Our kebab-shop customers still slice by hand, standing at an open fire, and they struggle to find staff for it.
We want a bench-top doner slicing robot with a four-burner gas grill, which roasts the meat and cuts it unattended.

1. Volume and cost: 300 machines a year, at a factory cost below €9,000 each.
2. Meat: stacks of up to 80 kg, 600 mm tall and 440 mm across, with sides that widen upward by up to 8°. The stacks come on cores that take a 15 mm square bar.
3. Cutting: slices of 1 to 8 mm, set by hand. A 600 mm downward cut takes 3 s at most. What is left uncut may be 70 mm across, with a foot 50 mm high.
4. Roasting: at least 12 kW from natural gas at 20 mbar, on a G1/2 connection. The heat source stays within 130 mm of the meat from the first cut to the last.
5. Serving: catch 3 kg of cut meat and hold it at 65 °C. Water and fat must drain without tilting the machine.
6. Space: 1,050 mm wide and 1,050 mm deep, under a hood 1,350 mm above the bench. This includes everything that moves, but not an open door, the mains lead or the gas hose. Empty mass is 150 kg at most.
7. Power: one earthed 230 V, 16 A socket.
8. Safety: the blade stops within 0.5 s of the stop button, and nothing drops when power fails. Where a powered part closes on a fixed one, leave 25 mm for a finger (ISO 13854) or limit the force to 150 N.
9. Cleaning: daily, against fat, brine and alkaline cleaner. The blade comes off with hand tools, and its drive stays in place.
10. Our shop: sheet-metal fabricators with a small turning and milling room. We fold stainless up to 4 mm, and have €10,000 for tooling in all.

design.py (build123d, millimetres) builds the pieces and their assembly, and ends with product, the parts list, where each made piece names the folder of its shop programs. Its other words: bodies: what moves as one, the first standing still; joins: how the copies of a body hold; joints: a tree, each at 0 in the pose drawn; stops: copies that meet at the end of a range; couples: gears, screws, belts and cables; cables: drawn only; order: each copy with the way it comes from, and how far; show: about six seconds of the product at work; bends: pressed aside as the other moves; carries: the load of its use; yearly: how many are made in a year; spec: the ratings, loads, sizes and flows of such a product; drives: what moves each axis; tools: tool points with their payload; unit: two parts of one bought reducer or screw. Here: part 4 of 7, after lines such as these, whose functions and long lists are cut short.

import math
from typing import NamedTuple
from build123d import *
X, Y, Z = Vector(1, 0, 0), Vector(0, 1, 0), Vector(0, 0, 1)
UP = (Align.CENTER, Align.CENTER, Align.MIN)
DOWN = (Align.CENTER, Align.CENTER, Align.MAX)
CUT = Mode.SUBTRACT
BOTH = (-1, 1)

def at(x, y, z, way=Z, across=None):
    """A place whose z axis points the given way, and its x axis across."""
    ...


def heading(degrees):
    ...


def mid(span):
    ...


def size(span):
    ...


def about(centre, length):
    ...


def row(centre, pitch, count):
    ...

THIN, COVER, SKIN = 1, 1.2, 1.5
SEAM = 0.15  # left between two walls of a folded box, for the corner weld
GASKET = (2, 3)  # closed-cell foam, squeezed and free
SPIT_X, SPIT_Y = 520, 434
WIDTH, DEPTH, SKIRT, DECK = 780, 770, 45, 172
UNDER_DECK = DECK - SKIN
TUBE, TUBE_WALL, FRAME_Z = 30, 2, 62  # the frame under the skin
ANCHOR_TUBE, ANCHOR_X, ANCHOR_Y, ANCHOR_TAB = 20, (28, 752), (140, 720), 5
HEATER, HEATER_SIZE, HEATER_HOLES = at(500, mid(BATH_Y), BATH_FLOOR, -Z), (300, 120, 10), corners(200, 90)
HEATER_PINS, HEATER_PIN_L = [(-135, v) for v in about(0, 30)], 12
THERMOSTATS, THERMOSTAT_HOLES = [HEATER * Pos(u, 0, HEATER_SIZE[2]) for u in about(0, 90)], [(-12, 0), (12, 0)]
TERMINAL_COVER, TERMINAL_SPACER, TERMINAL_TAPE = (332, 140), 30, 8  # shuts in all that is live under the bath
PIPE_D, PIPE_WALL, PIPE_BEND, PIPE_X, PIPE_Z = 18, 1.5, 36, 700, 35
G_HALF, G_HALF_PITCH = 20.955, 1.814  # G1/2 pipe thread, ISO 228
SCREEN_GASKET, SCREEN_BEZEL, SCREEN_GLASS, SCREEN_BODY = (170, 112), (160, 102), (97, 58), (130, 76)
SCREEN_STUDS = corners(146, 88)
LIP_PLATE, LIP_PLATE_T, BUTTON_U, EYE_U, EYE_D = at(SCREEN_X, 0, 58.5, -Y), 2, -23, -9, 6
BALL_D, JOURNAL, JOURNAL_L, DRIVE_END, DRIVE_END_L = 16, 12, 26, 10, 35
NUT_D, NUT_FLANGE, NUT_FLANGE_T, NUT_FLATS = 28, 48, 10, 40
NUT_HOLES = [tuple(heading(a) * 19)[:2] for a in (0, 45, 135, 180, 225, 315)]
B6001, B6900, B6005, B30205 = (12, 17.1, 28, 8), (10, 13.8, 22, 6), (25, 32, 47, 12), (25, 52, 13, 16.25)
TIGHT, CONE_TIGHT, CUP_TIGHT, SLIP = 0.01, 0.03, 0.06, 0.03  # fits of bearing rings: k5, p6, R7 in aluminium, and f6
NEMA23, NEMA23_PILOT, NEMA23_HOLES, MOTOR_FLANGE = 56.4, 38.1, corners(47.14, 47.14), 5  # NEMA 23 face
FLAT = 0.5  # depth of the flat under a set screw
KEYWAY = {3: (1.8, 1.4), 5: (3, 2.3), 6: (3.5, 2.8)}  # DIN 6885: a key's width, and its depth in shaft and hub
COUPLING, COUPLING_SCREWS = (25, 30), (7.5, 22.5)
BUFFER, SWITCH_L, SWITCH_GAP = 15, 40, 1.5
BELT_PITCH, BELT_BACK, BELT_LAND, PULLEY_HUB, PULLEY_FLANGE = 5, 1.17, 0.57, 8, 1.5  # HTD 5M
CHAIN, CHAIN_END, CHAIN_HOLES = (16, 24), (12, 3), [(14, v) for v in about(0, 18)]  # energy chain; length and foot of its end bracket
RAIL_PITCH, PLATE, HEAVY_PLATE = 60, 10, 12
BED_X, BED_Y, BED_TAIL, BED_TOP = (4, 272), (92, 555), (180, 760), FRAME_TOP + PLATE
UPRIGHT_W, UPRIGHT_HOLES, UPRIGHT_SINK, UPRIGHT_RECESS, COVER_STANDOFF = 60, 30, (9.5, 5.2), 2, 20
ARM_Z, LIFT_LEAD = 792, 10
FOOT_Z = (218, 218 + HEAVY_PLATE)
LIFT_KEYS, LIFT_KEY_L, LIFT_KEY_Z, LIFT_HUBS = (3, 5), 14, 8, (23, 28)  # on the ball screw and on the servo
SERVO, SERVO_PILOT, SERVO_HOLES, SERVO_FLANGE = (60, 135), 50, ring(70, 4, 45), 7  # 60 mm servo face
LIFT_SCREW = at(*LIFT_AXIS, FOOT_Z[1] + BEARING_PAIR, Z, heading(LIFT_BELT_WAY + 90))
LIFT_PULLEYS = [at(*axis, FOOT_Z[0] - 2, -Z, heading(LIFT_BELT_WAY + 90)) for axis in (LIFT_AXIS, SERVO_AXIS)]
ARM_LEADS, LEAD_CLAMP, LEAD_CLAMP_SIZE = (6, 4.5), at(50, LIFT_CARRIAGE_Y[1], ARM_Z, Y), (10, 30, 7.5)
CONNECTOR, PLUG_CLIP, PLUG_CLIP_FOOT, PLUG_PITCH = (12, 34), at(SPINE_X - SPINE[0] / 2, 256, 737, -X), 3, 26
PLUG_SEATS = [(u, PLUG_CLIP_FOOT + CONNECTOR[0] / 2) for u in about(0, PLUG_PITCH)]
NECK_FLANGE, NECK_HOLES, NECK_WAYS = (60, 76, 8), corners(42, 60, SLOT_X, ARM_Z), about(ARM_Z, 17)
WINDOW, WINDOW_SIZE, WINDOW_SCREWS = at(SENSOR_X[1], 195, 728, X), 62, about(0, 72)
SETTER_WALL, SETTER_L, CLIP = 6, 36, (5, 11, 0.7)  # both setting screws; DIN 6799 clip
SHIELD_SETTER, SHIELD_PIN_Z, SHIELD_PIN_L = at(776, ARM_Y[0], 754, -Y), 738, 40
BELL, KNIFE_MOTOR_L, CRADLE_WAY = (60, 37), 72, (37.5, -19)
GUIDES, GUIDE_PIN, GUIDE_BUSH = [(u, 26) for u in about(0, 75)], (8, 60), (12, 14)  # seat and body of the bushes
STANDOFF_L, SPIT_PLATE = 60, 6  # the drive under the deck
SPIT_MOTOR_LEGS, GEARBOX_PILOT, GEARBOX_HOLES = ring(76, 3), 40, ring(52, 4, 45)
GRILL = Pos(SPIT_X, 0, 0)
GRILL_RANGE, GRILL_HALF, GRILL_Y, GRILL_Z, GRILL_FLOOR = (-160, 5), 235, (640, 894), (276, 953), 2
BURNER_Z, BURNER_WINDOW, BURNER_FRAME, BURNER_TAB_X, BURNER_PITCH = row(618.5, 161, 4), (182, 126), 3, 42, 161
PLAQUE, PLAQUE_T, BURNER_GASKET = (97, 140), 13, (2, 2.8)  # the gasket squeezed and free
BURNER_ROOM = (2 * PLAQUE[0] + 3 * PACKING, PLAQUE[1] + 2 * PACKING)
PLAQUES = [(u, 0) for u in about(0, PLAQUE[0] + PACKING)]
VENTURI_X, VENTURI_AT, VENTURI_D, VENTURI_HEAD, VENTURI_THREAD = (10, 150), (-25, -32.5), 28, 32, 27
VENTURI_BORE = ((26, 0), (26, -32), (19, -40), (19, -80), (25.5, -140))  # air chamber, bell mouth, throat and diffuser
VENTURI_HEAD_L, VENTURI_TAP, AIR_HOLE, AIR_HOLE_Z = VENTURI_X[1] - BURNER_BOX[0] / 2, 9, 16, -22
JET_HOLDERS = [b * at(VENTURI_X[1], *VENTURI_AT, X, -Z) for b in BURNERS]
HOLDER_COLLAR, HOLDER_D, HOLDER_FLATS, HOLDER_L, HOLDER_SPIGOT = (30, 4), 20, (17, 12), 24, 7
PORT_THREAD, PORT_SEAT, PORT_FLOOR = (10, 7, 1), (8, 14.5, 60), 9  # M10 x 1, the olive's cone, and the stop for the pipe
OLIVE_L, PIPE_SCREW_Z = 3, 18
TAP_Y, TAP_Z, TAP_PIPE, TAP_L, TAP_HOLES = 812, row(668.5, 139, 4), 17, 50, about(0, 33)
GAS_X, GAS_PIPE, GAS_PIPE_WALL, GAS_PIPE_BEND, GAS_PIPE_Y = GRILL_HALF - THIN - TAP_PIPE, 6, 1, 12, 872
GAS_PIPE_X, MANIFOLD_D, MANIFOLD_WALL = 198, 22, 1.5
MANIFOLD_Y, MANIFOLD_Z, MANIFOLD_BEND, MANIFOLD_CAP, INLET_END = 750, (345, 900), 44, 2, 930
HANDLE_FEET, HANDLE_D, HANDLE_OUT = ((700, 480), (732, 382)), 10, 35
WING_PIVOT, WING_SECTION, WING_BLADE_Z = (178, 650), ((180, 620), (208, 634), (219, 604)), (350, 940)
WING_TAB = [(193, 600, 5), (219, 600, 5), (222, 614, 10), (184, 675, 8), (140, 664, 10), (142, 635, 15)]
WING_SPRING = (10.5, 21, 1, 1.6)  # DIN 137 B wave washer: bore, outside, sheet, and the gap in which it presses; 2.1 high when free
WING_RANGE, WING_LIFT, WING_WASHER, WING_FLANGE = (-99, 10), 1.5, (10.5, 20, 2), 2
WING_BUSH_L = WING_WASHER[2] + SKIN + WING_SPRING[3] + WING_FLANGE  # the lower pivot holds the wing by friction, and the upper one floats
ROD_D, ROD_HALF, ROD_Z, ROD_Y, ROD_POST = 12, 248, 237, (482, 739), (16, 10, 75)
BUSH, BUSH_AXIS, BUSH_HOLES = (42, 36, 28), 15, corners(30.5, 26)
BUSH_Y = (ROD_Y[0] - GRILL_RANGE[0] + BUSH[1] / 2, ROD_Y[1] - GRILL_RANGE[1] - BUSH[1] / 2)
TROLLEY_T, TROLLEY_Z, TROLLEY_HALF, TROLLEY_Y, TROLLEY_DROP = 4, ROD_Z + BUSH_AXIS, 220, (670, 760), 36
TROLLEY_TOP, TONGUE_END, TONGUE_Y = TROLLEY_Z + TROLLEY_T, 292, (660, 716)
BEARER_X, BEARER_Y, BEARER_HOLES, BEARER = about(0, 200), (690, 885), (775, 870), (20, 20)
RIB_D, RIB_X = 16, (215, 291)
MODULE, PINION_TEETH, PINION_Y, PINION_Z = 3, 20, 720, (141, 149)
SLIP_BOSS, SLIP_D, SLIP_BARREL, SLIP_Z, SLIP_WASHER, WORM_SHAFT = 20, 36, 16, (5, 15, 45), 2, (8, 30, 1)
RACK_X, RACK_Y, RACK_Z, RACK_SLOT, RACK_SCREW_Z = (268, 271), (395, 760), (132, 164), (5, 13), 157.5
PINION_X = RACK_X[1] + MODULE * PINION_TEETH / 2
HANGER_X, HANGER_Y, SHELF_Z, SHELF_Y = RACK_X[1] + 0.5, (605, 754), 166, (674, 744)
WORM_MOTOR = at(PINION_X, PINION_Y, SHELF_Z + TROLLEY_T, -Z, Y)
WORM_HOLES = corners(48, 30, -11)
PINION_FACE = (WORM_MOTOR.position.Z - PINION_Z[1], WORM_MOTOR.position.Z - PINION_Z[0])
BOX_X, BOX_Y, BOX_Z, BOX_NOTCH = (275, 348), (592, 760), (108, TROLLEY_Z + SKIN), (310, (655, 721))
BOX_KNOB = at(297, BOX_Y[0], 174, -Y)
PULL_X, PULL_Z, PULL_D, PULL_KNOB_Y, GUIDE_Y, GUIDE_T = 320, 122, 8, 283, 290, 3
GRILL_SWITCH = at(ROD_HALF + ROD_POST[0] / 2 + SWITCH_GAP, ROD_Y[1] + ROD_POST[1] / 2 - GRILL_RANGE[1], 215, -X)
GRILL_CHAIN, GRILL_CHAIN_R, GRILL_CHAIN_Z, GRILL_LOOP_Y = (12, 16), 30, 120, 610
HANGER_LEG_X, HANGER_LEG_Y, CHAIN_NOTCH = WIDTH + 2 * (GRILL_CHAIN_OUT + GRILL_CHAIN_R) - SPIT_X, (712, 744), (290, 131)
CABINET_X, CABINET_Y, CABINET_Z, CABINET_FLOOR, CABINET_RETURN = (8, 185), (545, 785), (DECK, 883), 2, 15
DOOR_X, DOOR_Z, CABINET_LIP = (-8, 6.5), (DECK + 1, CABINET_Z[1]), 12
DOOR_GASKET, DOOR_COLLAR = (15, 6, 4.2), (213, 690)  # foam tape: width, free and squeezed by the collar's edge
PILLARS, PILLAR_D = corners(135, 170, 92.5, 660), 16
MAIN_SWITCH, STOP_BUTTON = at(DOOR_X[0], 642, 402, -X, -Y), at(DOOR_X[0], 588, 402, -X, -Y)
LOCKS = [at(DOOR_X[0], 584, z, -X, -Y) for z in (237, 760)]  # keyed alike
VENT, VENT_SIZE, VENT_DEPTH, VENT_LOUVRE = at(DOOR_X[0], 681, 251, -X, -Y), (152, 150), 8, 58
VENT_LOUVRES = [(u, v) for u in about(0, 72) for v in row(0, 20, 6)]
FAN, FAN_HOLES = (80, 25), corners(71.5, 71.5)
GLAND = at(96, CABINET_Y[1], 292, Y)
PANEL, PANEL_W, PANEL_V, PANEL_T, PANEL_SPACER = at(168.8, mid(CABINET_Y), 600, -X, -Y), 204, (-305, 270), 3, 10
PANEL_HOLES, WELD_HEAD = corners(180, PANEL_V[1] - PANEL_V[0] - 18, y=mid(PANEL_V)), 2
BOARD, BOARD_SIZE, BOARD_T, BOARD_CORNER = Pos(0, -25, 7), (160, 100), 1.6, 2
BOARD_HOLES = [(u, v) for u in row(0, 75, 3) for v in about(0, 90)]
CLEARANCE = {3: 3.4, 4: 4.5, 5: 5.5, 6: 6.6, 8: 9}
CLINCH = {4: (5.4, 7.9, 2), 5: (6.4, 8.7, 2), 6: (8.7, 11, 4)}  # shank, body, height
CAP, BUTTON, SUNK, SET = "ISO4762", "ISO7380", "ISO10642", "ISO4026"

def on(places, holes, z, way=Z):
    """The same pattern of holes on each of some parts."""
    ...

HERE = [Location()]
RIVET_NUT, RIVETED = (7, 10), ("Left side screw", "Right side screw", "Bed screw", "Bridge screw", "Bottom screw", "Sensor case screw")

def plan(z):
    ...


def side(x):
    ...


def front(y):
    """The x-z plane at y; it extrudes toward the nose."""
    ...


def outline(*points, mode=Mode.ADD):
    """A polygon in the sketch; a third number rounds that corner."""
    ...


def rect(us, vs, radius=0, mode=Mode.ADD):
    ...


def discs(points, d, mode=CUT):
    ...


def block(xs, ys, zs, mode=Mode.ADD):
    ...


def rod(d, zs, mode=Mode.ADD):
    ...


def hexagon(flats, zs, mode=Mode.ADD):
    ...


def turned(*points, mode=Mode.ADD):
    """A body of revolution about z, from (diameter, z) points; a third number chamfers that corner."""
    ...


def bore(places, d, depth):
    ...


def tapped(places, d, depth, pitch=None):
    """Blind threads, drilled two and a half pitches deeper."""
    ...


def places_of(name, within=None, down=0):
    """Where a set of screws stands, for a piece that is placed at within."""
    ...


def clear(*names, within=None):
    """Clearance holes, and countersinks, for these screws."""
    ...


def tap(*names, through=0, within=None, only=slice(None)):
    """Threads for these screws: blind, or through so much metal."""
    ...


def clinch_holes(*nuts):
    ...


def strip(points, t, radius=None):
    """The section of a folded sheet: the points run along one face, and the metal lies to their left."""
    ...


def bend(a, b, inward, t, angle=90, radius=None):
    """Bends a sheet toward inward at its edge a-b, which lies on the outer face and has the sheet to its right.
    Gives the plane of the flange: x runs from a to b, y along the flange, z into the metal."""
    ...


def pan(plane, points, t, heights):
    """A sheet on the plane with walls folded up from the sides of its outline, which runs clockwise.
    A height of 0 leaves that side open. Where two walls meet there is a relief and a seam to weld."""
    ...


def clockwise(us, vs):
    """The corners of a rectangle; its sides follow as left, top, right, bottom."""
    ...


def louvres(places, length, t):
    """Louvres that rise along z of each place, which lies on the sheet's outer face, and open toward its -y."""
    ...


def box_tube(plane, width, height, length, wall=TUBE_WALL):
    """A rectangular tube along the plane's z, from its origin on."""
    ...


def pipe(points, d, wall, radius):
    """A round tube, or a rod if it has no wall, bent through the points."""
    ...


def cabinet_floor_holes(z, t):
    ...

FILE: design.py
def plaque_frame(t):
    with BuildSketch() as frame:
        Rectangle(BURNER_ROOM[0] - 0.2, BURNER_ROOM[1] - 0.2)
        with Locations(PLAQUES):
            RectangleRounded(PLAQUE[0] - 14, PLAQUE[1] - 14, 4, mode=CUT)
    extrude(frame.sketch, amount=t)


def make_plaque_seat():
    with BuildPart() as seat:  # welded gastight into the box, all round
        plaque_frame(THIN)
    return seat.part


def make_venturi():
    with BuildPart() as venturi:  # its head is welded to the box
        turned(*VENTURI_BORE, (VENTURI_D, -size(VENTURI_X), 0.3), (VENTURI_D, -VENTURI_HEAD_L), (VENTURI_HEAD, -VENTURI_HEAD_L), (VENTURI_HEAD, 0, 0.5))
        rod(VENTURI_THREAD, (-VENTURI_TAP, 0), CUT)
        bore([at(*(way * VENTURI_HEAD / 2 + Z * AIR_HOLE_Z), way) for way in (X, Y)], AIR_HOLE, VENTURI_HEAD)
    return venturi.part


HOLDER_RELIEF, JET_THREAD, GAS_WAY, PIPE_SOCKET = (25.5, 1.5), (8, 8, 1), 4.5, GAS_PIPE + 0.1


def olive_cone(d):
    """How far the olive's cone runs along the pipe, from its full diameter down to d."""
    return (PORT_SEAT[0] - d) / 2 / math.tan(math.radians(PORT_SEAT[2] / 2))


def make_jet_holder():
    (neck, relief), (collar, height), (port, deep, pitch), (seat, seat_z, _) = HOLDER_RELIEF, HOLDER_COLLAR, PORT_THREAD, PORT_SEAT
    with BuildPart() as holder:  # jet and pipe lie on its axis, so it may stop at any angle. M8 x 1 for the jet
        turned((0, -HOLDER_SPIGOT), (VENTURI_THREAD, -HOLDER_SPIGOT, 0.7), (VENTURI_THREAD, -relief), (neck, -relief), (neck, 0),
               (collar, 0, 0.5), (collar, height, 0.5), (HOLDER_D, height), (HOLDER_D, HOLDER_L, 0.5), (0, HOLDER_L))
        tapped([at(0, 0, -HOLDER_SPIGOT, -Z)], *JET_THREAD)
        rod(GAS_WAY, (0, HOLDER_L), CUT)
        turned((0, HOLDER_L), (port, HOLDER_L), (port, HOLDER_L - deep), (port - pitch, HOLDER_L - deep), (port - pitch, seat_z), (seat, seat_z),
               (PIPE_SOCKET, seat_z - olive_cone(PIPE_SOCKET)), (PIPE_SOCKET, PORT_FLOOR), (0, PORT_FLOOR), mode=CUT)  # for a 6 mm compression screw and olive
        for s in BOTH:
            block((s * HOLDER_FLATS[0] / 2, s * HOLDER_D), about(0, HOLDER_D), (HOLDER_FLATS[1], HOLDER_L), CUT)
    return holder.part


def gas_pipe_path(k):
    port = (JET_HOLDERS[k] * Pos(0, 0, PORT_FLOOR)).position
    return [(GAS_X, TAP_Y + TAP_L / 2 - 5, TAP_Z[k]), (GAS_X, GAS_PIPE_Y, TAP_Z[k]), (GAS_PIPE_X, GAS_PIPE_Y, port.Z), (GAS_PIPE_X, port.Y, port.Z), tuple(port)]


def make_gas_pipe(k):
    with BuildPart() as tube:  # from a tap to its burner, counted from below
        pipe(gas_pipe_path(k), GAS_PIPE, GAS_PIPE_WALL, GAS_PIPE_BEND)
    return tube.part


INLET_SHOULDER = 10
MANIFOLD_PATH = [(GAS_X, MANIFOLD_Y, MANIFOLD_Z[1]), (GAS_X, MANIFOLD_Y, MANIFOLD_Z[0]), (GAS_X, GRILL_Y[1] - INLET_SHOULDER, MANIFOLD_Z[0])]
STUB_Y = (MANIFOLD_Y + 8, TAP_Y - TAP_L / 2 + 5)


def make_manifold():
    with BuildPart() as tube:
        pipe(MANIFOLD_PATH, MANIFOLD_D, MANIFOLD_WALL, MANIFOLD_BEND)
        bore([at(GAS_X, MANIFOLD_Y + MANIFOLD_D / 2, z, Y) for z in TAP_Z], PIPE_SOCKET, MANIFOLD_D / 2)
    return tube.part


def make_manifold_cap():
    with BuildPart() as cap:
        rod(MANIFOLD_D, (0, MANIFOLD_CAP))
    return cap.part


def make_gas_stub():
    with BuildPart() as stub:
        rod(GAS_PIPE, (0, size(STUB_Y)))
        rod(GAS_PIPE - 2 * GAS_PIPE_WALL, (0, size(STUB_Y)), CUT)
    return stub.part


INLET_D, INLET_BORE, INLET_RELIEF = 28, 14, (18.2, 3)


def make_gas_inlet():
    length, (neck, relief) = INLET_END - GRILL_Y[1], INLET_RELIEF
    with BuildPart() as inlet:  # G1/2 male, ISO 228; a nut holds it in the back
        turned((INLET_BORE, -INLET_SHOULDER), (INLET_D, -INLET_SHOULDER, 1), (INLET_D, 0), (neck, 0), (neck, relief), (G_HALF, relief), (G_HALF, length, 1.4),
               (INLET_BORE, length))
    return inlet.part


HANDLE_PATH = [(GRILL_HALF, *HANDLE_FEET[0]), *[(GRILL_HALF + HANDLE_OUT, *foot) for foot in HANDLE_FEET], (GRILL_HALF, *HANDLE_FEET[1])]
HANDLE_BEND = 15


def make_grill_handle():
    with BuildPart() as handle:
        pipe(HANDLE_PATH, HANDLE_D, 0, HANDLE_BEND)
        tap("Handle screw")
    return handle.part


WING_Z = (GRILL_Z[0] - WING_WASHER[2] - SKIN, GRILL_Z[1] + WING_LIFT + SKIN)


def wing():
    """The right heat wing: a blade on a web, which runs from one tab to the other."""
    inner, knee, tip = (Vector(p) for p in WING_SECTION)
    along = (knee - inner).normalized()
    toward = Z.cross(along)
    web = (knee - inner).length - 5.5
    with BuildSketch(plan(WING_BLADE_Z[0])) as section:
        strip(WING_SECTION, SKIN)
    extrude(section.sketch, amount=size(WING_BLADE_Z))
    with BuildSketch(Plane(inner, along, -toward)) as stem:
        rect((0, web), (WING_Z[0] + SKIN, WING_Z[1] - SKIN))
    extrude(stem.sketch, amount=-SKIN)
    way = (tip - knee).normalized()
    face = Plane(tip, -way, Z.cross(way))
    with BuildSketch(face) as trim:  # round corners, and two holes for a hook
        rect((0, 25), WING_BLADE_Z)
        rect((0, 60), WING_BLADE_Z, 20, CUT)
        discs([(u, WING_BLADE_Z[1] - 40) for u in (8, 22)], 4.5, Mode.ADD)
    extrude(trim.sketch, amount=SKIN, mode=CUT)


def make_wing_tab():
    with BuildPart() as tab:  # one lies over the roof and one under the floor
        with BuildSketch():
            outline(*WING_TAB)
            discs([WING_PIVOT], 10.3)
        extrude(amount=SKIN)
    return tab.part


def make_wing_bush():
    with BuildPart() as bush:  # its length sets how far the wave washer is squeezed
        turned((6.5, 0), (WING_SPRING[1], 0, 0.5), (WING_SPRING[1], -WING_FLANGE), (10, -WING_FLANGE), (10, -WING_BUSH_L, 0.3), (6.5, -WING_BUSH_L))
    return bush.part


def make_right_wing():
    with BuildPart() as sheet:
        wing()
    return sheet.part


def make_left_wing():
    with BuildPart() as sheet:
        wing()
        mirror(about=Plane.YZ, mode=Mode.REPLACE)
    return sheet.part


def make_rod_post():
    with BuildPart() as post:
        Box(*ROD_POST, align=UP)
        tap("Rod post screw", within=ROD_POSTS[0], only=slice(1))
        clear("Rod screw", within=ROD_POSTS[0])
    return post.part


TROLLEY_RADIUS = 5


def make_trolley():
    near, far = TROLLEY_Y
    fold, ends = TROLLEY_RADIUS + TROLLEY_T, (BUSH_Y[0] - BUSH[1] / 2 - 2, BUSH_Y[1] + BUSH[1] / 2 + 2)
    with BuildPart() as trolley:
        with BuildSketch(side(-TROLLEY_HALF)):
            strip([(far, TROLLEY_TOP - TROLLEY_DROP), (far, TROLLEY_TOP), (near, TROLLEY_TOP), (near, TROLLEY_TOP - TROLLEY_DROP)], TROLLEY_T, TROLLEY_RADIUS)
        extrude(amount=2 * TROLLEY_HALF)
        with BuildSketch(plan(TROLLEY_Z)):
            rect(about(0, 2 * ROD_HALF), (near + fold + 2, ends[1]))
            for s in BOTH:  # an ear over each pair of bushes
                rect(about(s * ROD_HALF, BUSH[0] + 2), ends, 3)
            rect((ROD_HALF, TONGUE_END), TONGUE_Y, 3)  # the tongue carries the drive
        extrude(amount=TROLLEY_T)
        clear("Bush screw", "Hanger screw")
    return trolley.part


def make_trolley_rib():
    with BuildPart() as rib:  # stiffens the tongue
        turned((0, 0), (RIB_D, 0, 1.5), (RIB_D, size(RIB_X), 1.5), (0, size(RIB_X)))
    return rib.part


def make_bearer():
    with BuildPart() as tube:
        box_tube(Plane(at(0, BEARER_Y[0], 0, Y)), *BEARER, size(BEARER_Y))
        bore([at(0, y, BEARER[1] / 2) for y in BEARER_HOLES], CLEARANCE[5], BEARER[1])
    return tube.part


def make_rack():
    pitch = math.pi * MODULE
    count = int((PINION_Y - RACK_Y[0]) / pitch)
    with BuildPart() as rack:  # slots at the pitch of module 3
        with BuildSketch(side(SPIT_X + RACK_X[0])):
            rect(RACK_Y, RACK_Z, 3)
            with Locations([(PINION_Y - pitch * k, mid(PINION_Z)) for k in range(-3, count)]):
                SlotOverall(*RACK_SLOT[::-1], rotation=90, mode=CUT)
        extrude(amount=size(RACK_X))
        clear("Rack screw")
    return rack.part


PINION_BACKLASH, PRESSURE_ANGLE = 0.2, 20


def make_pinion():
    pitch_r = MODULE * PINION_TEETH / 2
    base_r, root_r, tip_r = pitch_r * math.cos(math.radians(PRESSURE_ANGLE)), pitch_r - 1.25 * MODULE, pitch_r + MODULE

    def flank(r):
        """Half the angle of a tooth at that radius."""
        involute = [math.tan(a) - a for a in (math.acos(base_r / pitch_r), math.acos(min(1, base_r / r)))]
        return math.degrees((math.pi * MODULE / 2 - PINION_BACKLASH) / (2 * pitch_r) + involute[0] - involute[1])

    with BuildPart() as pinion:
        with BuildSketch(plan(PINION_FACE[0])):
            with BuildLine():
                for k in range(PINION_TEETH):
                    centre, radii = 360 * k / PINION_TEETH, (root_r, base_r, mid((base_r, tip_r)), tip_r)
                    left, right = ([heading(centre + s * flank(r)) * r for r in radii] for s in BOTH)
                    for points in (left, right):
                        Line(*points[:2])
                        ThreePointArc(*points[1:])
                    RadiusArc(left[-1], right[-1], -tip_r)
                    RadiusArc(right[0], heading(centre + 360 / PINION_TEETH - flank(root_r)) * root_r, -root_r)
            make_face()
        extrude(amount=size(PINION_FACE))
        rod(SLIP_BARREL, PINION_FACE, CUT)
    return pinion.part


def make_slip_hub():
    (top, flange, end), shoulder, barrel = SLIP_Z, PINION_FACE[0] - SLIP_WASHER, SLIP_BARREL - 0.05
    with BuildPart() as hub:  # M16 x 1.5 for the nut that sets the slip
        turned((WORM_SHAFT[0], top), (SLIP_BOSS, top, 0.5), (SLIP_BOSS, flange), (SLIP_D, flange, 0.5), (SLIP_D, shoulder), (barrel, shoulder),
               (barrel, end, 1), (WORM_SHAFT[0], end))
        bore(places_of("Pinion screw", GRILL * WORM_MOTOR, -2), 4, SLIP_BOSS / 2)
    return hub.part


def make_hanger():
    t, r = TROLLEY_T, TROLLEY_RADIUS
    fold, low = t + r, BOX_KNOB.position.Z - 10
    nose, knee = BOX_Y[0] + SKIN, HANGER_LEG_X + t - fold
    with BuildPart() as hanger:  # a shelf for the motor, a flange under the tongue, a tab for the knob and a leg for the chain
        with BuildSketch(side(HANGER_X)):
            outline((nose + fold, low), (SHELF_Y[0] - 10, low), (SHELF_Y[0] - 10, SHELF_Z + fold + 2), (SHELF_Y[0], SHELF_Z + fold + 2),
                    (SHELF_Y[0], SHELF_Z + fold),
                    (HANGER_Y[1], SHELF_Z + fold), (HANGER_Y[1], TROLLEY_Z - fold), (nose + fold, TROLLEY_Z - fold))
        extrude(amount=t)
        for a, b, reach in (((HANGER_Y[1], SHELF_Z + fold), (SHELF_Y[0], SHELF_Z + fold), 42),
                            ((HANGER_Y[0], TROLLEY_Z - fold), (HANGER_Y[1], TROLLEY_Z - fold), 15),
                            ((nose + fold, low), (nose + fold, low + 24), 27)):
            with BuildSketch(bend((HANGER_X, *a), (HANGER_X, *b), X, t, radius=r)):
                outline((0, 0), (math.dist(a, b), 0), (math.dist(a, b), reach, 3), (0, reach, 3))
            extrude(amount=t)
        block((PINION_X, knee), HANGER_LEG_Y, (SHELF_Z, SHELF_Z + t))
        with BuildSketch(bend(*[(knee, y, SHELF_Z + t) for y in HANGER_LEG_Y], -Z, t, radius=r)):
            leg = SHELF_Z - r - GRILL_CHAIN_Z + GRILL_CHAIN[1] / 2
            outline((0, 0), (size(HANGER_LEG_Y), 0), (size(HANGER_LEG_Y), leg, 3), (0, leg, 3))
        extrude(amount=t)
        clear("Hanger chain screw", within=GRILL)
        bore([WORM_MOTOR * Pos(0, 0, t)], 14, t)
        clear("Worm motor screw")
        tap("Hanger screw", "Drive box screw", through=t)
        bore([BOX_KNOB * Pos(0, 0, -SKIN)], 8, t)
        bore([GRILL_SWITCH], 8, 25)  # M8 x 1
    return hanger.part


def make_drive_box():
    face = Plane((BOX_X[1], 0, 0), -Y, -X)
    with BuildPart() as box:
        pan(face, clockwise((-BOX_Y[1], -BOX_Y[0]), BOX_Z[:2]), SKIN, 4 * [size(BOX_X)])
        block((BOX_X[0], BOX_NOTCH[0]), BOX_NOTCH[1], (TROLLEY_Z, BOX_Z[1]), CUT)
        block((BOX_X[0], CHAIN_NOTCH[0]), (BOX_Y[1] - SKIN, BOX_Y[1]), (BOX_Z[0], CHAIN_NOTCH[1]), CUT)  # passes the chain's fixed end
        with BuildSketch(front(BOX_Y[0] + SKIN)):
            with Locations((PULL_X - 18, PULL_Z)):
                SlotOverall(46, PULL_D + 0.5)
        extrude(amount=SKIN, mode=CUT)
        bore([BOX_KNOB], CLEARANCE[8], SKIN)
        clear("Drive box screw")
    return box.part


PULL_Y = (PULL_KNOB_Y - 13, BOX_Y[0] + 12)


def make_pull_rod():
    with BuildPart() as bar:  # M8 at both ends
        rod(PULL_D, (0, size(PULL_Y)))
    return bar.part


def make_rod_guide():
    t, end = GUIDE_T, SPIT_X + PULL_X
    with BuildPart() as guide:
        with BuildSketch(plan(PULL_Z - 28)):
            strip([(WIDTH, GUIDE_Y + 27), (WIDTH, GUIDE_Y), (end + 12, GUIDE_Y)], t, 4)
        extrude(amount=56)
        with BuildSketch(front(GUIDE_Y + t)):
            rect((WIDTH + 16, end + 12), about(PULL_Z, 56))
            outline((WIDTH + 16, PULL_Z - 28), (end + 12, PULL_Z - 10, 8), (end + 12, PULL_Z + 10, 8), (WIDTH + 16, PULL_Z + 28), mode=CUT)
            discs([(end, PULL_Z)], PULL_D + 1, Mode.ADD)
        extrude(amount=t, mode=CUT)
        clear("Guide screw")
    return guide.part


# ---------------------------------------------------------------- Cabinet

def make_cabinet_pillar():
    with BuildPart() as pillar:
        rod(PILLAR_D, (BED_TOP, UNDER_DECK))
        tap("Pillar screw", "Cabinet screw", within=Pos(*PILLARS[0]), only=slice(1))
    return pillar.part


def make_cabinet_wall():
    (left, right), (near, far) = CABINET_X, CABINET_Y
    with BuildPart() as wall:
        with BuildSketch(plan(DECK + CABINET_FLOOR)):
            strip([(left, near + CABINET_RETURN), (left, near), (right, near), (right, far), (left, far), (left, far - CABINET_RETURN)], COVER)
        extrude(amount=size(CABINET_Z) - CABINET_FLOOR - COVER)
        bore([GLAND], 20.4, COVER)
        with BuildSketch(front(far)):  # the cooling air leaves here
            with Locations([(x, z) for x in about(mid(CABINET_X), 70) for z in row(810, 12, 7)]):
                SlotOverall(56, 4)
        extrude(amount=COVER, mode=CUT)
    return wall.part


def cabinet_end(z, s, t):
    """The floor (1) or the top (-1). A lip between the wall's returns carries the door's collar."""
    edge, (near, far) = CABINET_X[0] + 2 * t, about(mid(CABINET_Y), size(CABINET_Y) - 2 * (CABINET_RETURN + SEAM))
    with BuildSketch(plan(z)) as sheet:
        rect(CABINET_X, CABINET_Y, 2 * COVER)
        rect((CABINET_X[0], edge), (near - t, far + t), mode=CUT)
    extrude(sheet.sketch, amount=s * t)
    with BuildSketch(bend(*[(edge, near, z), (edge, far, z)][::s], s * Z, t)) as lip:
        rect((0, far - near), (0, CABINET_LIP - 2 * t))
    extrude(lip.sketch, amount=t)


def make_cabinet_top():
    with BuildPart() as top:
        cabinet_end(CABINET_Z[1], -1, COVER)
    return top.part


def make_cabinet_floor():
    with BuildPart() as floor:
        cabinet_end(DECK, 1, CABINET_FLOOR)
        clear("Cabinet screw")
        cabinet_floor_holes(DECK + CABINET_FLOOR, CABINET_FLOOR)
    return floor.part


def make_door_collar():
    (left, right), (low, high) = (about(0, length) for length in DOOR_COLLAR)
    with BuildPart() as half:  # two of them frame the opening
        with BuildSketch():
            strip([(left, high), (left, low), (right - COVER - SEAM, low)], COVER)
        extrude(amount=CABINET_X[0] - DOOR_X[0] - COVER - DOOR_GASKET[2])
    return half.part


def make_door():
    with BuildPart() as door:
        pan(side(DOOR_X[0]), clockwise(CABINET_Y, DOOR_Z), COVER, 4 * [size(DOOR_X)])
        bore([MAIN_SWITCH, STOP_BUTTON], 22.4, COVER)  # 22 mm controls, IEC 60947-5-1
        bore(LOCKS, 19.3, COVER)
        bore([VENT], FAN[0] - 4, COVER)
    return door.part


def make_vent():
    with BuildPart() as vent:
        pan(Plane((0, 0, VENT_DEPTH), -X, -Z), clockwise(about(0, VENT_SIZE[0]), about(0, VENT_SIZE[1])), THIN, 4 * [VENT_DEPTH])
        louvres(on(HERE, VENT_LOUVRES, VENT_DEPTH), VENT_LOUVRE, THIN)
    return vent.part


def make_panel():
    with BuildPart() as panel:
        with BuildSketch(plan(-PANEL_T)):
            rect(about(0, PANEL_W), PANEL_V, 4)
            discs(PANEL_HOLES, CLEARANCE[6])
        extrude(amount=PANEL_T)
        clear("Large supply screw", "Small supply screw")
        clinch_holes("Rail nut", "Driver nut")
        bore(on([BOARD], BOARD_HOLES, -BOARD.position.Z), 4.2, PANEL_T)
    return panel.part


def make_controller():
    with BuildPart() as board:
        with BuildSketch():
            RectangleRounded(*BOARD_SIZE, BOARD_CORNER)
            discs(BOARD_HOLES, 3.2)
        extrude(amount=BOARD_T)
    return board.part


# ---------------------------------------------------------------- Bought parts, drawn simply to their sizes

CAP_HEAD = {3: (5.5, 3, 2.5), 4: (7, 4, 3), 5: (8.5, 5, 4), 6: (10, 6, 5)}  # diameter, height, key
BUTTON_HEAD = {3: (5.7, 1.65, 2), 4: (7.6, 2.2, 2.5), 5: (9.5, 2.75, 3)}
SUNK_KEY = {4: 2.5, 5: 3, 6: 4}


def make_screw(kind, d, length):
    with BuildPart() as screw:
        turned((0, 0), (d, 0), (d, -length, d / 10), (0, -length))
        if kind == CAP:
            head, height, key = CAP_HEAD[d]
            turned((0, 0), (head, 0), (head, height, d / 10), (0, height))
        elif kind == BUTTON:
            head, height, key = BUTTON_HEAD[d]
            with BuildSketch(Plane.XZ):
                with BuildLine():
                    Polyline((0.75 * key, height), (0, height), (0, 0), (head / 2, 0), (head / 2, 0.3))
                    RadiusArc((head / 2, 0.3), (0.75 * key, height), -0.55 * head)
                make_face()
            revolve(axis=Axis.Z)
        elif kind == SUNK:
            height, key = 0, SUNK_KEY[d]
            Cone(0, 1.12 * d, 1.12 * d, align=DOWN)
        else:
            height, key = 0, d / 2
        hexagon(key, (height - 0.55 * key, height), CUT)
    return screw.part


def make_nut(d, flats, height):
    with BuildPart() as nut:
        hexagon(flats, (0, height))
        rod(d, (0, height), CUT)
    return nut.part


def make_clinch_nut(d):
    shank, body, height = CLINCH[d]
    with BuildPart() as nut:
        turned((d, -0.9), (shank, -0.9), (shank, 0), (body, 0), (body, height), (d, height))
    return nut.part


def make_rivet_nut():
    d, length = RIVET_NUT
    with BuildPart() as nut:
        turned((5.2, 0), (d, 0), (d, -length, 0.5), (5, -length), (5, -3), (5.2, -3))
    return nut.part


def make_ring(inner, outer, height):
    """Washers, spacers, seals, bearing rings and pins."""
    with BuildPart() as part:
        turned((inner, 0), (outer, 0), (outer, height), (inner, height))
    return part.part


def make_wave_washer(inner, outer, t, height):
    rise = (height - t) / 2
    rims = [Edge.make_spline([heading(a) * d / 2 + Z * rise * (1 + heading(3 * a).X) for a in range(0, 360, 10)], periodic=True) for d in (inner, outer)]
    with BuildPart() as washer:
        extrude(Face.make_surface_from_curves(*rims), amount=t, dir=Z)
    return washer.part


def make_dowel(d, length):
    with BuildPart() as pin:
        turned((0, 0), (d, 0, d / 10), (d, length, d / 10), (0, length))
    return pin.part


def make_weld_stud(d, length):
    with BuildPart() as stud:
        turned((0, 0), (d + 1.5, 0), (d + 1.5, 1), (d, 1), (d, length, d / 10), (0, length))
    return stud.part


def make_weld_screw():
    with BuildPart() as screw:  # DIN 34817
        turned((0, 0), (16, 0), (16, WELD_HEAD), (6, WELD_HEAD), (6, WELD_HEAD + 20, 0.6), (0, WELD_HEAD + 20))
    return screw.part


def make_drain_socket():
    with BuildPart() as socket:  # G1/2 female, ISO 228
        turned((PIPE_D + 0.1, -4), (26, -4, 0.5), (26, 15, 0.5), (G_HALF, 15), (G_HALF, 0), (PIPE_D + 0.1, 0))
    return socket.part


def make_clip():
    groove, outer, t = CLIP
    with BuildPart() as clip:
        with BuildSketch():
            Circle(outer / 2)
            Circle(groove / 2, mode=CUT)
            outline((-2.05, 0), (2.05, 0), (2.05, -2), (3, -6), (-3, -6), (-2.05, -2), mode=CUT)
        extrude(amount=t)
    return clip.part


def make_shoulder_screw():
    with BuildPart() as screw:
        turned((0, -9.5), (5, -9.5, 0.5), (5, 0), (6, 0), (6, SHIELD_PIN_L), (10, SHIELD_PIN_L), (10, SHIELD_PIN_L + 4.5, 0.5), (0, SHIELD_PIN_L + 4.5))
        hexagon(3, (SHIELD_PIN_L + 2, SHIELD_PIN_L + 4.5), CUT)
    return screw.part


def make_thumb_screw():
    with BuildPart() as screw:
        turned((0, -20), (8, -20, 0.8), (8, 0), (16, 0), (16, 8), (30, 8, 0.7), (30, 14, 0.7), (0, 14))
    return screw.part


def make_star_knob(stud):
    with BuildPart() as knob:
        with BuildSketch(plan(13)) as star:
            Circle(20)
            with PolarLocations(22.4, 7):
                Circle(6, mode=CUT)
            fillet(star.vertices(), 2.4)
        extrude(amount=13)
        chamfer(knob.faces().sort_by(Axis.Z)[-1].edges(), 1.5)
        rod(14, (0, 13))
        rod(8, (0, -stud or 14), Mode.ADD if stud else CUT)
    return knob.part


def make_key(length, width):
    with BuildPart() as key:
        with BuildSketch():
            SlotOverall(length, width)
        extrude(amount=width)
    return key.part


def keyway(d, key, z):
    with BuildSketch(Plane(at(d / 2, 0, z, X, Z))) as slot:
        SlotOverall(LIFT_KEY_L, key)
    extrude(slot.sketch, amount=-KEYWAY[key][0], mode=CUT)


STANDOFF, SMALL_STANDOFF = (6, STANDOFF_L, 10, 9), (4, COVER_STANDOFF, 7, 8)


def make_standoff(d, length, flats, stud):
    with BuildPart() as standoff:
        hexagon(flats, (0, length))
        rod(d, (-stud, 0))
        rod(d, (length - 2 * d, length), CUT)
    return standoff.part


def make_foot():
    with BuildPart() as foot:
        turned((0, 0), (20, 0, 1), (20, 6, 2), (10, 6), (10, 56, 1), (0, 56))
    return foot.part


def rail_section(rail, play, length, mode=Mode.ADD):
    w, waist, h = rail.width / 2 + play, 0.365 * rail.width + play, rail.height
    half = [(w, 0), (w, 0.45 * h + play), (waist, 0.58 * h + play), (waist, 0.68 * h - play), (w, 0.8 * h - play), (w, h + play)]
    with BuildSketch(Plane.YZ) as section:
        outline(*half, *[(-u, v) for u, v in half[::-1]])
    extrude(section.sketch, amount=length / 2, both=True, mode=mode)


def make_rail(rail, length, count):
    with BuildPart() as bar:
        rail_section(rail, 0, length)
        with Locations([(u, 0, rail.height) for u in row(0, RAIL_PITCH, count)]):
            CounterBoreHole(rail.hole / 2, rail.head / 2, rail.sink)
    return bar.part


def make_rail_block(rail):
    length, width = rail.block
    with BuildPart() as runner:
        block(about(0, 0.72 * length), about(0, width), (rail.gap, rail.top))
        block(about(0, length), about(0, width - 1), (rail.gap, rail.top - 1))
        rail_section(rail, 0.05, length, CUT)
        bore(on(HERE, rail.holes, rail.top), rail.thread, rail.deep)
    return runner.part


def shaft_flat(d, zs):
    block((d / 2 - FLAT, d), about(0, d), zs, CUT)


def make_ball_screw(thread, key=0):
    end = -JOURNAL_L - DRIVE_END_L
    with BuildPart() as screw:
        turned((0, end), (DRIVE_END, end, 0.5), (DRIVE_END, -JOURNAL_L), (JOURNAL, -JOURNAL_L, 0.5), (JOURNAL, 0), (BALL_D, 0, 0.5),
               (BALL_D, thread, 1.2), (B6900[0] + TIGHT, thread), (B6900[0] + TIGHT, thread + 8, 0.5), (0, thread + 8))
        if key:
            keyway(DRIVE_END, key, LIFT_PULLEYS[0].position.Z - LIFT_KEY_Z - LIFT_SCREW.position.Z)
        else:
            shaft_flat(DRIVE_END, (end, -JOURNAL_L - 2))
    return screw.part


def make_ball_nut(length):
    with BuildPart() as nut:
        rod(NUT_FLANGE, (-NUT_FLANGE_T, 0))
        block(about(0, NUT_FLANGE), about(0, NUT_FLATS), (-NUT_FLANGE_T, 0), Mode.INTERSECT)
        turned((0, 0), (NUT_D - 0.02, 0), (NUT_D - 0.02, length - NUT_FLANGE_T, 0.8), (0, length - NUT_FLANGE_T))
        rod(BALL_D + 0.4, (-NUT_FLANGE_T, length), CUT)
        bore(on(HERE, NUT_HOLES, 0), 5.5, NUT_FLANGE_T)
    return nut.part


def make_taper_cup():
    _, outer, width, _ = B30205
    with BuildPart() as cup:
        turned((41, 0), (outer, 0, 1), (outer, width), (47.4, width))
    return cup.part


def make_taper_cone():
    inner, _, width, total = B30205
    with BuildPart() as cone:  # inner ring, rollers and cage as one
        turned((inner, 1.25), (41.56, 1.25), (47.35, width), (39, total), (inner, total, 1))
    return cone.part


def motor_case(across, length, flange, holes, pilot, body=None):
    """A square motor whose face lies on z = 0; its corners are relieved for the screws."""
    with BuildSketch(plan(-length)) as section:
        if body:
            Circle(body / 2)
        else:
            Rectangle(across, across)
            with Locations(*[(1.2 * u, 1.2 * v) for u, v in holes]):
                RectangleRounded(19.5, 19.5, 4, mode=CUT)
    extrude(section.sketch, amount=length - flange)
    with BuildSketch(plan(-flange)) as face:
        RectangleRounded(across, across, 4)
        discs(holes, 5.3)
    extrude(face.sketch, amount=flange)
    rod(pilot - 0.04, (0, 1.6))


def make_motor_shaft(d, length, flat=FLAT):
    with BuildPart() as shaft:
        turned((0, -25), (d, -25), (d, length, 0.5), (0, length))
        block((d / 2 - flat, d), about(0, d), (4, length), CUT)
    return shaft.part

def make_servo_shaft():
    with BuildPart() as shaft:
        turned((0, -25), (14, -25), (14, 30, 0.5), (0, 30))
        keyway(14, LIFT_KEYS[1], FOOT_Z[1] - LIFT_PULLEYS[1].position.Z + LIFT_KEY_Z)
    return shaft.part


def make_stepper():
    with BuildPart() as motor:
        motor_case(NEMA23, 80, MOTOR_FLANGE, NEMA23_HOLES, NEMA23_PILOT)
        rod(8.1, (-25.1, 2), CUT)
    return motor.part


def make_knife_motor():
    with BuildPart() as motor:
        motor_case(57, KNIFE_MOTOR_L, MOTOR_FLANGE, NEMA23_HOLES, NEMA23_PILOT, body=57)
        rod(8.1, (-25.1, 2), CUT)
    return motor.part


def make_servo():
    with BuildPart() as motor:
        motor_case(*SERVO, SERVO_FLANGE, SERVO_HOLES, SERVO_PILOT)
        rod(14.1, (-25.1, 2), CUT)
    return motor.part


def make_geared_stepper():
    with BuildPart() as motor:  # its face on z = 0, the gearbox and motor below
        rod(60, (-50, 0))
        block(about(0, NEMA23), about(0, NEMA23), (-126, -50))
        chamfer(motor.edges().filter_by(Axis.Z).filter_by(lambda e: e.length > 70), 5)
        rod(GEARBOX_PILOT, (0, 3))
        rod(14.1, (-25.1, 3), CUT)
        bore(on(HERE, GEARBOX_HOLES, 0), 5, 10)
    return motor.part


def make_worm_motor():
    with BuildPart() as motor:
        block((-40, 18), (-20, 20), (-33, 0))
        fillet(motor.edges().filter_by(Axis.Z), 3)
        rod(13, (0, 1))
        with Locations(at(-40, 0, -16.5, -X)):
            rod(31.5, (0, 64))  # the motor, with its encoder at the rear
        rod(8.1, (-25.1, 1), CUT)
        bore(on(HERE, WORM_HOLES, 0), 4, 6)
    return motor.part


def make_coupling():
    outer, length = COUPLING
    with BuildPart() as coupling:  # two hubs and their spider as one
        turned((8, 0), (outer, 0, 0.5), (outer, length, 0.5), (DRIVE_END, length), (DRIVE_END, 16), (8, 16))
        bore([at(outer / 2, 0, z, X) for z in COUPLING_SCREWS], 4, outer / 2)
    return coupling.part


def pitch_radius(teeth):
    return teeth * BELT_PITCH / (2 * math.pi)


def make_pulley(teeth, width, shaft, hub, key=0, flanges=2):
    r, top = pitch_radius(teeth) - BELT_LAND, PULLEY_HUB + 2 * PULLEY_FLANGE + width + 2
    with BuildPart() as pulley:
        with BuildSketch(plan(PULLEY_HUB)):
            Circle(r)
            with PolarLocations(r, teeth):
                Polygon((0.5, 1.9), (-2.1, 0.9), (-2.1, -0.9), (0.5, -1.9), align=None, mode=CUT)
        extrude(amount=top - PULLEY_HUB)
        rod(hub, (0, PULLEY_HUB))
        for z in (PULLEY_HUB, top - PULLEY_FLANGE)[:flanges]:
            rod(2 * r + 5, (z, z + PULLEY_FLANGE))
        rod(shaft, (0, top), CUT)
        if key:
            block((0, shaft / 2 + KEYWAY[key][1]), about(0, key), (0, top), CUT)
        bore([at(hub / 2, 0, PULLEY_HUB / 2, X)], 4, hub / 2)
    return pulley.part


def make_belt(teeth, centres, width):
    """An endless belt round a pulley at the origin and one further along x."""
    r1, r2 = (pitch_radius(n) for n in teeth)
    lean = math.asin((r1 - r2) / centres)
    wrap, run = r1 * (math.pi / 2 + lean), centres * math.cos(lean)
    half = wrap + run + r2 * (math.pi / 2 - lean)

    def point(s, height):
        """So far along the pitch line from the far side of the first pulley, and so far outside it."""
        sign, s = (1, s) if s <= half else (-1, 2 * half - s)
        angle = math.pi - min(s, wrap) / r1 - max(0, s - wrap - run) / r2
        share = min(1, max(0, (s - wrap) / run))
        r = r1 + (r2 - r1) * share + height
        return centres * share + r * math.cos(angle), sign * r * math.sin(angle)

    tooth = [(-1.5, -BELT_LAND + 0.05), (-0.7, -BELT_LAND - 1.8), (0.7, -BELT_LAND - 1.8), (1.5, -BELT_LAND + 0.05)]
    inside = [point(k * BELT_PITCH + u, h) for k in range(round(2 * half / BELT_PITCH)) for u, h in tooth]
    back = [point(s, BELT_BACK) for s in (2 * half - wrap, 0, wrap, wrap + run, half, 2 * half - wrap - run)]
    with BuildPart() as belt:
        with BuildSketch(plan(-width / 2)):
            with BuildLine():
                ThreePointArc(*back[:3])
                Line(*back[2:4])
                ThreePointArc(*back[3:])
                Line(back[5], back[0])
            make_face()
            Polygon(*inside[::-1], align=None, mode=CUT)
        extrude(amount=width)
    return belt.part


def make_buffer():
    with BuildPart() as buffer:
        turned((0, -8), (4, -8), (4, 0), (BUFFER, 0), (BUFFER, BUFFER, 1), (0, BUFFER))
    return buffer.part


def make_switch():
    with BuildPart() as switch:  # its sensing face lies on z = 0
        rod(8, (-SWITCH_L, 0))
    return switch.part


def make_heater():
    with BuildPart() as heater:  # the element is cast into the plate
        with BuildSketch():
            RectangleRounded(*HEATER_SIZE[:2], 8)
            discs(HEATER_HOLES, 7)
        extrude(amount=HEATER_SIZE[2])
        with Locations(*HEATER_PINS):
            rod(6, (0, HEATER_SIZE[2] + HEATER_PIN_L))
        bore(places_of("Thermostat screw", HEATER, 1.5), 3, 7)
    return heater.part


def make_o_ring(inner, cord):
    with BuildPart() as seal:
        Torus((inner + cord) / 2, cord / 2)
    return seal.part


def make_disc_spring(inner, outer, t, height):
    with BuildPart() as spring:
        turned((outer, 0), (outer, t), (inner, height), (inner, height - t))
    return spring.part


def make_guide_pin():
    d, length = GUIDE_PIN
    with BuildPart() as pin:
        turned((0, 0), (d, 0, 0.3), (d, length, 0.8), (0, length))
        bore([at(0, 0, 0, -Z)], 5, 10)
    return pin.part


def make_chain_end(across, wide):
    length, foot = CHAIN_END
    with BuildPart() as bracket:  # the cables pass along y, and are clamped in its window
        with BuildSketch():
            rect((-across / 2, CHAIN_HOLES[0][0] + 6), about(0, 28), 2)
            discs(CHAIN_HOLES, CLEARANCE[4])
        extrude(amount=foot)
        block(about(0, across), about(0, length), (0, wide))
        block(about(0, across - 3), about(0, length), (foot, wide - 2), CUT)
    return bracket.part


def make_lead_clamp():
    wide, length, height = LEAD_CLAMP_SIZE
    with BuildPart() as clamp:  # the leads pass along x
        with BuildSketch(side(-wide / 2)):
            rect(about(0, length), (0, height), 1)
            for z, d in zip(NECK_WAYS, ARM_LEADS):
                with Locations((ARM_Z - z, 0)):
                    SlotCenterToCenter(ARM_LEADS[0], d, rotation=90, mode=CUT)
        extrude(amount=wide)
        bore([Pos(0, 0, height)], CLEARANCE[4], height)
    return clamp.part


def make_plug_clip():
    d = CONNECTOR[0]
    with BuildPart() as clip:  # the plugs lie along y
        with BuildSketch(Plane.XZ):
            rect(about(0, PLUG_PITCH + d / 2), (0, PLUG_CLIP_FOOT))
            discs(PLUG_SEATS, d + 3, Mode.ADD)
            discs(PLUG_SEATS, d)
            for u, v in PLUG_SEATS:  # each mouth is 0.5 a side narrower than its plug, and has a lead-in
                outline((u - d / 2 + 0.5, v), (u + d / 2 - 0.5, v), (u + d / 2 - 0.5, v + 3.2), (u + d / 2 + 2, v + d), (u - d / 2 - 2, v + d),
                        (u - d / 2 + 0.5, v + 3.2), mode=CUT)
        extrude(amount=d / 2, both=True)
        bore([Pos(0, 0, PLUG_CLIP_FOOT)], CLEARANCE[4], PLUG_CLIP_FOOT)
    return clip.part


def make_tube_plug():
    inner = ANCHOR_TUBE - 2 * TUBE_WALL
    with BuildPart() as plug:  # its ribs are left out
        for across, radius, length in ((ANCHOR_TUBE, 1.5 * TUBE_WALL, 2), (inner, 0.5 * TUBE_WALL, -12)):
            with BuildSketch():
                RectangleRounded(across, across, radius)
            extrude(amount=length)
    return plug.part


def make_terminal_tape():
    with BuildPart() as tape:
        with BuildSketch():
            for s, mode in ((1, Mode.ADD), (-1, CUT)):
                Rectangle(*[length - THIN + s * TERMINAL_TAPE for length in TERMINAL_COVER], mode=mode)
        extrude(amount=GASKET[1])
    return tape.part


def make_thermostat():
    with BuildPart() as thermostat:
        with BuildSketch():
            SlotOverall(32, 9)
            Circle(9)
            discs(THERMOSTAT_HOLES, CLEARANCE[3])
        extrude(amount=1.5)
        rod(15, (0, 11))
        for v in (-4, 4):
            block((-3.15, 3.15), about(v, 0.8), (11, 20))
    return thermostat.part


def make_valve():
    with BuildPart() as body:  # along z from its male end, with the stem toward x
        turned((10, 0), (G_HALF, 0, 1), (G_HALF, 10.5), (24, 10.5), (24, 34, 1), (20, 34), (20, 48, 0.5), (16, 48), (16, 37), (10, 37))
        hexagon(25, (10.5, 15.5))
        rod(10, (0, 48), CUT)
        with Locations(at(0, 0, 24, X)):
            rod(10, (0, 18.6))
            Sphere(7.01, mode=CUT)  # the seats
            rod(5.2, (0, 19), CUT)
    return body.part


def make_valve_handle():
    with BuildPart() as handle:  # about the stem; drawn shut
        Sphere(7)
        rod(5, (0, 19))
        with BuildSketch(plan(18.9)):
            Circle(5)
            SlotOverall(30, 6)
        extrude(amount=11)
        bore([at(8, 0, 0, X)], 8, 16)
    return handle.part


def make_screen():
    with BuildPart() as screen:  # its bezel lies on z = 0
        with BuildSketch():
            RectangleRounded(*SCREEN_BEZEL, 2)
        extrude(amount=3)
        block(about(0, SCREEN_BODY[0]), about(0, SCREEN_BODY[1]), (-28, 0))
        block(about(0, SCREEN_GLASS[0]), about(0, SCREEN_GLASS[1]), (2, 3), CUT)
        with Locations(*SCREEN_STUDS):
            rod(4, (-9, 0))
    return screen.part


def make_screen_glass():
    with BuildPart() as glass:
        block(about(0, SCREEN_GLASS[0]), about(0, SCREEN_GLASS[1]), (2, 3))
    return glass.part


def make_button():
    with BuildPart() as button:
        turned((0, -20), (12, -20), (12, 0), (14, 0), (14, 1.5, 0.7), (9, 1.5), (9, 2), (0, 2))
    return button.part


def make_eye():
    with BuildPart() as eye:
        turned((0, -14), (EYE_D, -14), (EYE_D, 0), (EYE_D + 2, 0), (EYE_D + 2, 1.5, 1), (0, 1.5))
    return eye.part


def make_sensor():
    with BuildPart() as sensor:  # its window lies on z = 0
        block((-40, 40), (-33, 33), (-36, -COVER))
        with BuildSketch():
            RectangleRounded(WINDOW_SIZE, WINDOW_SIZE, 5)
        extrude(amount=-COVER)
        bore([Pos(u, 0, -COVER) for u in WINDOW_SCREWS], 4, 9)
    return sensor.part


def make_guide_rod():
    with BuildPart() as shaft:
        turned((0, 0), (ROD_D, 0, 0.5), (ROD_D, size(ROD_Y), 0.5), (0, size(ROD_Y)))
        bore([at(0, 0, 0, -Z), Pos(0, 0, size(ROD_Y))], 5, 14)
    return shaft.part


def make_bush():
    width, length, height = BUSH
    with BuildPart() as bush:
        with BuildSketch(front(length / 2)):
            half = [(width / 2, 0), (width / 2, 24), (9.5, 24), (7.5, height)]
            outline(*half, *[(-u, v) for u, v in half[::-1]])
            discs([(0, BUSH_AXIS)], ROD_D + 0.04)
        extrude(amount=length)
        bore(on(HERE, BUSH_HOLES, 0, -Z), 5, 12)
    return bush.part


def make_tap():
    with BuildPart() as body:  # gas comes in at -x; the thermocouple's socket is at the back
        with BuildSketch():
            SlotOverall(43, 10)
            Circle(12.5)
        extrude(amount=-4)
        turned((0, 0), (24, 0), (24, -32, 2), (18, -32), (18, -55), (13, -55), (13, -62), (0, -62))
        with Locations(at(0, 0, -TAP_PIPE, X)):
            rod(13, about(0, TAP_L - 18))
            rod(10, about(0, TAP_L))
            rod(GAS_PIPE, about(0, TAP_L), CUT)
        rod(12.1, (-22.05, -3.95), CUT)
        rod(8.2, (-4, 0), CUT)
        bore([Pos(u, 0) for u in TAP_HOLES], 4, 6)
    return body.part


def make_tap_plug():
    with BuildPart() as plug:  # drawn shut
        turned((0, -22), (12, -22), (12, -4), (8, -4), (8, 22, 0.5), (0, 22))
        block((-4, 4), (2.5, 4), (8, 22), CUT)
        bore([at(0, 6, -TAP_PIPE, Y)], 4, 12)
    return plug.part


def make_gas_knob():
    with BuildPart() as knob:  # on the tap's axis, with a D bore
        turned((0, 8), (44, 8), (44, 4), (50, 4), (50, 12, 1), (34, 12), (32, 20, 1), (0, 20))
        with BuildSketch(plan(12)):
            RectangleRounded(12, 36, 3)
        extrude(amount=24, taper=3)
        with BuildSketch(plan(8)):
            Circle(4)
            rect((-4, 4), (2.5, 4), mode=CUT)
        extrude(amount=14, mode=CUT)
    return knob.part


def make_pipe_nut():
    with BuildPart() as nut:  # with its olive; the thread lies above z = 0
        hexagon(12, (-5, 8))
        rod(10, (0, 8), CUT)
        rod(GAS_PIPE, (-5, 0), CUT)
    return nut.part


def make_pipe_screw():
    with BuildPart() as screw:  # the cone in its nose bears on the olive
        rod(10, (0, 9))
        hexagon(10, (9, 14))
        rod(GAS_PIPE, (0, 14), CUT)
        full = PORT_SEAT[1] + OLIVE_L - PIPE_SCREW_Z
        turned((0, full), (PORT_SEAT[0], full), (GAS_PIPE, full + olive_cone(GAS_PIPE)), (0, full + olive_cone(GAS_PIPE)), mode=CUT)
    return screw.part


def make_olive():
    tip, run = GAS_PIPE + 0.4, olive_cone(GAS_PIPE + 0.4)
    with BuildPart() as olive:
        turned((GAS_PIPE, -run), (tip, -run), (PORT_SEAT[0], 0), (PORT_SEAT[0], OLIVE_L), (tip, OLIVE_L + run), (GAS_PIPE, OLIVE_L + run))
    return olive.part


def make_jet():
    with BuildPart() as jet:
        hexagon(10, (0, 4.5))
        turned((0, -6), (8, -6, 0.5), (8, 4.5), (5, 6.5), (0, 6.5))
        turned((0, -6), (4, -6), (4, 3), (1.35, 4), (1.35, 6.5), (0, 6.5), mode=CUT)
    return jet.part


def make_plaque():
    with BuildPart() as plaque:  # its fine gas holes are left out
        Box(*PLAQUE, PLAQUE_T, align=UP)
        with BuildSketch(plan(PLAQUE_T)):
            with Locations([(u, v) for k, v in enumerate(row(0, 7, 17)) for u in row(0, 10, 9 - k % 2)]):
                Polygon((3.6, 0), (0, 5), (-3.6, 0), (0, -5), align=None)
        extrude(amount=-1.5, mode=CUT)
    return plaque.part


def make_plaque_packing():
    with BuildPart() as packing:  # drawn as it lies, squeezed
        with BuildSketch():
            Rectangle(*BURNER_ROOM)
            with Locations(PLAQUES):
                Rectangle(*PLAQUE, mode=CUT)
        extrude(amount=PLAQUE_T - 2)
    return packing.part


def make_burner_gasket():
    with BuildPart() as gasket:
        with BuildSketch():
            Rectangle(BURNER_ROOM[0] - 0.5, BURNER_ROOM[1] - 0.5)
            Rectangle(*BURNER_WINDOW, mode=CUT)
        extrude(amount=-BURNER_GASKET[1])
    return gasket.part


def make_plaque_bed():
    with BuildPart() as bed:  # seals the gas side of each plaque to the seat
        plaque_frame(BURNER_GASKET[1])
    return bed.part


def make_thermocouple():
    with BuildPart() as probe:
        hexagon(8, (-5, 0))
        turned((0, 0), (6, 0), (6, 7), (3, 7), (3, 16, 0.8), (0, 16))
    return probe.part


def make_hinge_half(lower):
    with BuildPart() as half:
        if lower:
            turned((0, -20), (10, -20, 3), (10, 0), (5.5, 0), (5.5, 13, 0.5), (0, 13))
        else:
            turned((5.6, 0), (10, 0), (10, 20, 3), (0, 20), (0, 14), (5.6, 14))
    return half.part


def make_lock_barrel():
    with BuildPart() as barrel:
        turned((13.1, -17), (19, -17), (19, 0), (30, 0), (25, 12), (13.1, 12))
    return barrel.part
